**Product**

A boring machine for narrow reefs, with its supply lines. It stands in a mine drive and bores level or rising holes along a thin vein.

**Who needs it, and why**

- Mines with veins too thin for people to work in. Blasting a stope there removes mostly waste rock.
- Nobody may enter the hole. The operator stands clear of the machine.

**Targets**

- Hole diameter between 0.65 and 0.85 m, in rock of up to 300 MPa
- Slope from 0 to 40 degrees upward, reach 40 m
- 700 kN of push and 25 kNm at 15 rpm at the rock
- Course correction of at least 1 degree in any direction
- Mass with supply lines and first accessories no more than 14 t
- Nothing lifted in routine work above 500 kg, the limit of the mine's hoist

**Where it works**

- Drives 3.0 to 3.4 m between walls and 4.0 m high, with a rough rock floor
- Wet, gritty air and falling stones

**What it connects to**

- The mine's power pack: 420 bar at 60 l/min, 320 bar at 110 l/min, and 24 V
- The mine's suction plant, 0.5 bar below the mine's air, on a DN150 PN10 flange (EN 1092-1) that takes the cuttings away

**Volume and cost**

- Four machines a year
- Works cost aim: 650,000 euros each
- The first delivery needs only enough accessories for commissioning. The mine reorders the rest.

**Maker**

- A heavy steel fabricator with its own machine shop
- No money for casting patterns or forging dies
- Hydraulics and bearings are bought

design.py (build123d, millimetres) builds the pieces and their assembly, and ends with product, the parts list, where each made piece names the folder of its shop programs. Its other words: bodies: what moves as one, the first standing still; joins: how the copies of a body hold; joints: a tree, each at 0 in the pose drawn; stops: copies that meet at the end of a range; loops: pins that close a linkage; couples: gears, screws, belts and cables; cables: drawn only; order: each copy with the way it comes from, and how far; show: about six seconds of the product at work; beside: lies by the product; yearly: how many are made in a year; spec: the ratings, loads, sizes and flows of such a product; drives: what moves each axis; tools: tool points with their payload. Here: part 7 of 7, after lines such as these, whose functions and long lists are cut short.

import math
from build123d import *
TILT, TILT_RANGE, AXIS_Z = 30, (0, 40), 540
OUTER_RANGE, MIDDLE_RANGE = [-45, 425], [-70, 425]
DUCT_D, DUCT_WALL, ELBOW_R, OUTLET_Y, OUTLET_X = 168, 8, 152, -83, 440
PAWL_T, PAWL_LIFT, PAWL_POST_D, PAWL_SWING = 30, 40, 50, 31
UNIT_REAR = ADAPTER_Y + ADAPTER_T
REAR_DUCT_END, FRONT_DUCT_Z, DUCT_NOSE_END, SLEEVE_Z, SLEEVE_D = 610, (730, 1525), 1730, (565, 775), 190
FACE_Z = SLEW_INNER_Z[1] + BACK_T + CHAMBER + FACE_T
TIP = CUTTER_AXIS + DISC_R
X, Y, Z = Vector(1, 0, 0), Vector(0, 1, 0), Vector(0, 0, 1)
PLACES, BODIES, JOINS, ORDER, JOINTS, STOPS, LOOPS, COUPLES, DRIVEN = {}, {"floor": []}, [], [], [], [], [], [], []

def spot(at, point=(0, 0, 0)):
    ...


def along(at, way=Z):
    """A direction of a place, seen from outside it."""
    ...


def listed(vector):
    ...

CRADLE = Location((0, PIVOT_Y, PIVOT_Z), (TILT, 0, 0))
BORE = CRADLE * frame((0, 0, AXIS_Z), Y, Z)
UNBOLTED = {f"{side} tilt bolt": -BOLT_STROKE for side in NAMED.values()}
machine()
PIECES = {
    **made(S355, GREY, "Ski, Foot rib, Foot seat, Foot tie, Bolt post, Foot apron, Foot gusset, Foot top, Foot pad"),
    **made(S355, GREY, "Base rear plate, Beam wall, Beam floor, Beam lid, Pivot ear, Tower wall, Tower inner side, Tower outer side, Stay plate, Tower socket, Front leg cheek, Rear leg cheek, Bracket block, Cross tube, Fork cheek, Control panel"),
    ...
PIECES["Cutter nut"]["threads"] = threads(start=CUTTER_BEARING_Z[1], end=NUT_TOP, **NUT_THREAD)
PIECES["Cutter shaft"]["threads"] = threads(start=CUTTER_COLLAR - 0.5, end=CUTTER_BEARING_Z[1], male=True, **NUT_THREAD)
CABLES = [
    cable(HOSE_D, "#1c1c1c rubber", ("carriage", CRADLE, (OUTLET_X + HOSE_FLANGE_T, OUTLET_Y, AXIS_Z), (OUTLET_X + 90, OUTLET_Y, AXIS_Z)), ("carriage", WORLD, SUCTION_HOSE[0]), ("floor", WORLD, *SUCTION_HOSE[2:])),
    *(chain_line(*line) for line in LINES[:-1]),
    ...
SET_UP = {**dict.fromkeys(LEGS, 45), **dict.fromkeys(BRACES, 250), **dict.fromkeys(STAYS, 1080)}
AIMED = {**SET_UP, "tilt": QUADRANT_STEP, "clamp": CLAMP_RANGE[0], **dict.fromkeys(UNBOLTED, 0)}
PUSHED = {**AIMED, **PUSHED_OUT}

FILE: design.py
product = {
    "name": "Underground mining machine with cable reel",
    "yearly": 4,
    "pieces": PIECES,
    "bodies": BODIES,
    "joins": JOINS,
    "joints": JOINTS,
    "stops": STOPS,
    "loops": LOOPS,
    "couples": COUPLES,
    "drives": DRIVEN,
    "order": ORDER,
    "cables": CABLES,
    "tools": [
        {"on": "Head face-1", "at": spot(BORE, (0, 0, FACE_Z + TIP)), "payload_kg": 0},  # it cuts, and carries nothing
        {"on": "Adapter-1", "at": spot(BORE, (0, 0, UNIT_REAR)), "payload_kg": 16_000},  # the string stands on it: what 25 t pull back down a hole of 40 degrees
    ],
    "beside": ["Console-1", "Console controls-1"],
    "show": [
        {"move": UNBOLTED, "seconds": 0.3},
        {"move": {**SET_UP, **UNBOLTED, "tilt": -18}, "seconds": 1.1},
        {"move": {**AIMED, **UNBOLTED}, "seconds": 1.1},
        {"move": {**AIMED, "thrust 1": 0, "thrust 2": 0}, "seconds": 0.3},
        {"move": {**AIMED, "head": 360, "thrust 1": OUTER_RANGE[1], "thrust 2": 0, "reel": 25, "pitch": 1}, "seconds": 1.4, "steady": True},
        {"move": {**PUSHED, "head": 720, "reel": 50, "pitch": 0, "yaw": 1}, "seconds": 1.4, "steady": True},
        {"move": {**PUSHED, "right lock": PAWL_SWING, "left lock": PAWL_SWING, "yaw": 0}, "seconds": 0.6},
    ],
    "spec": {
        "grams": 11_500_000,
        # The pads' friction takes up to 27% of the cylinders' 980 kN, which leaves 700 on the head; the feed keeps each cutter under 60 kN. The tilt bolts take its moment, 225 kN each.
        # At every tilt the skis are rock-bolted, for neither the weight nor the pads' grip keeps the frame down: 150 kN lift each front leg at the most, and 320 kN press on each rear one.
        # The braces press the frame on the stays. The braces take the thrust's level share, the stays the 232 kN that draw a string back.
        "loads": [{"on": "Head face-1", "newtons": 700_000, "way": listed(along(BORE, -Z)), "at": spot(BORE, (0, 0, FACE_Z))}, {"joint": "head", "newton_metres": 25_000}],
        "flows": [{"of": "air", "bar": 0.5, "in": spot(BORE, (0, 0, FRONT_DUCT_Z[1] - 40)), "out": spot(CRADLE, (OUTLET_X - 20, OUTLET_Y, AXIS_Z)), "bore": 140}],  # the suction: 0.5 bar under the mine's air
    },
}
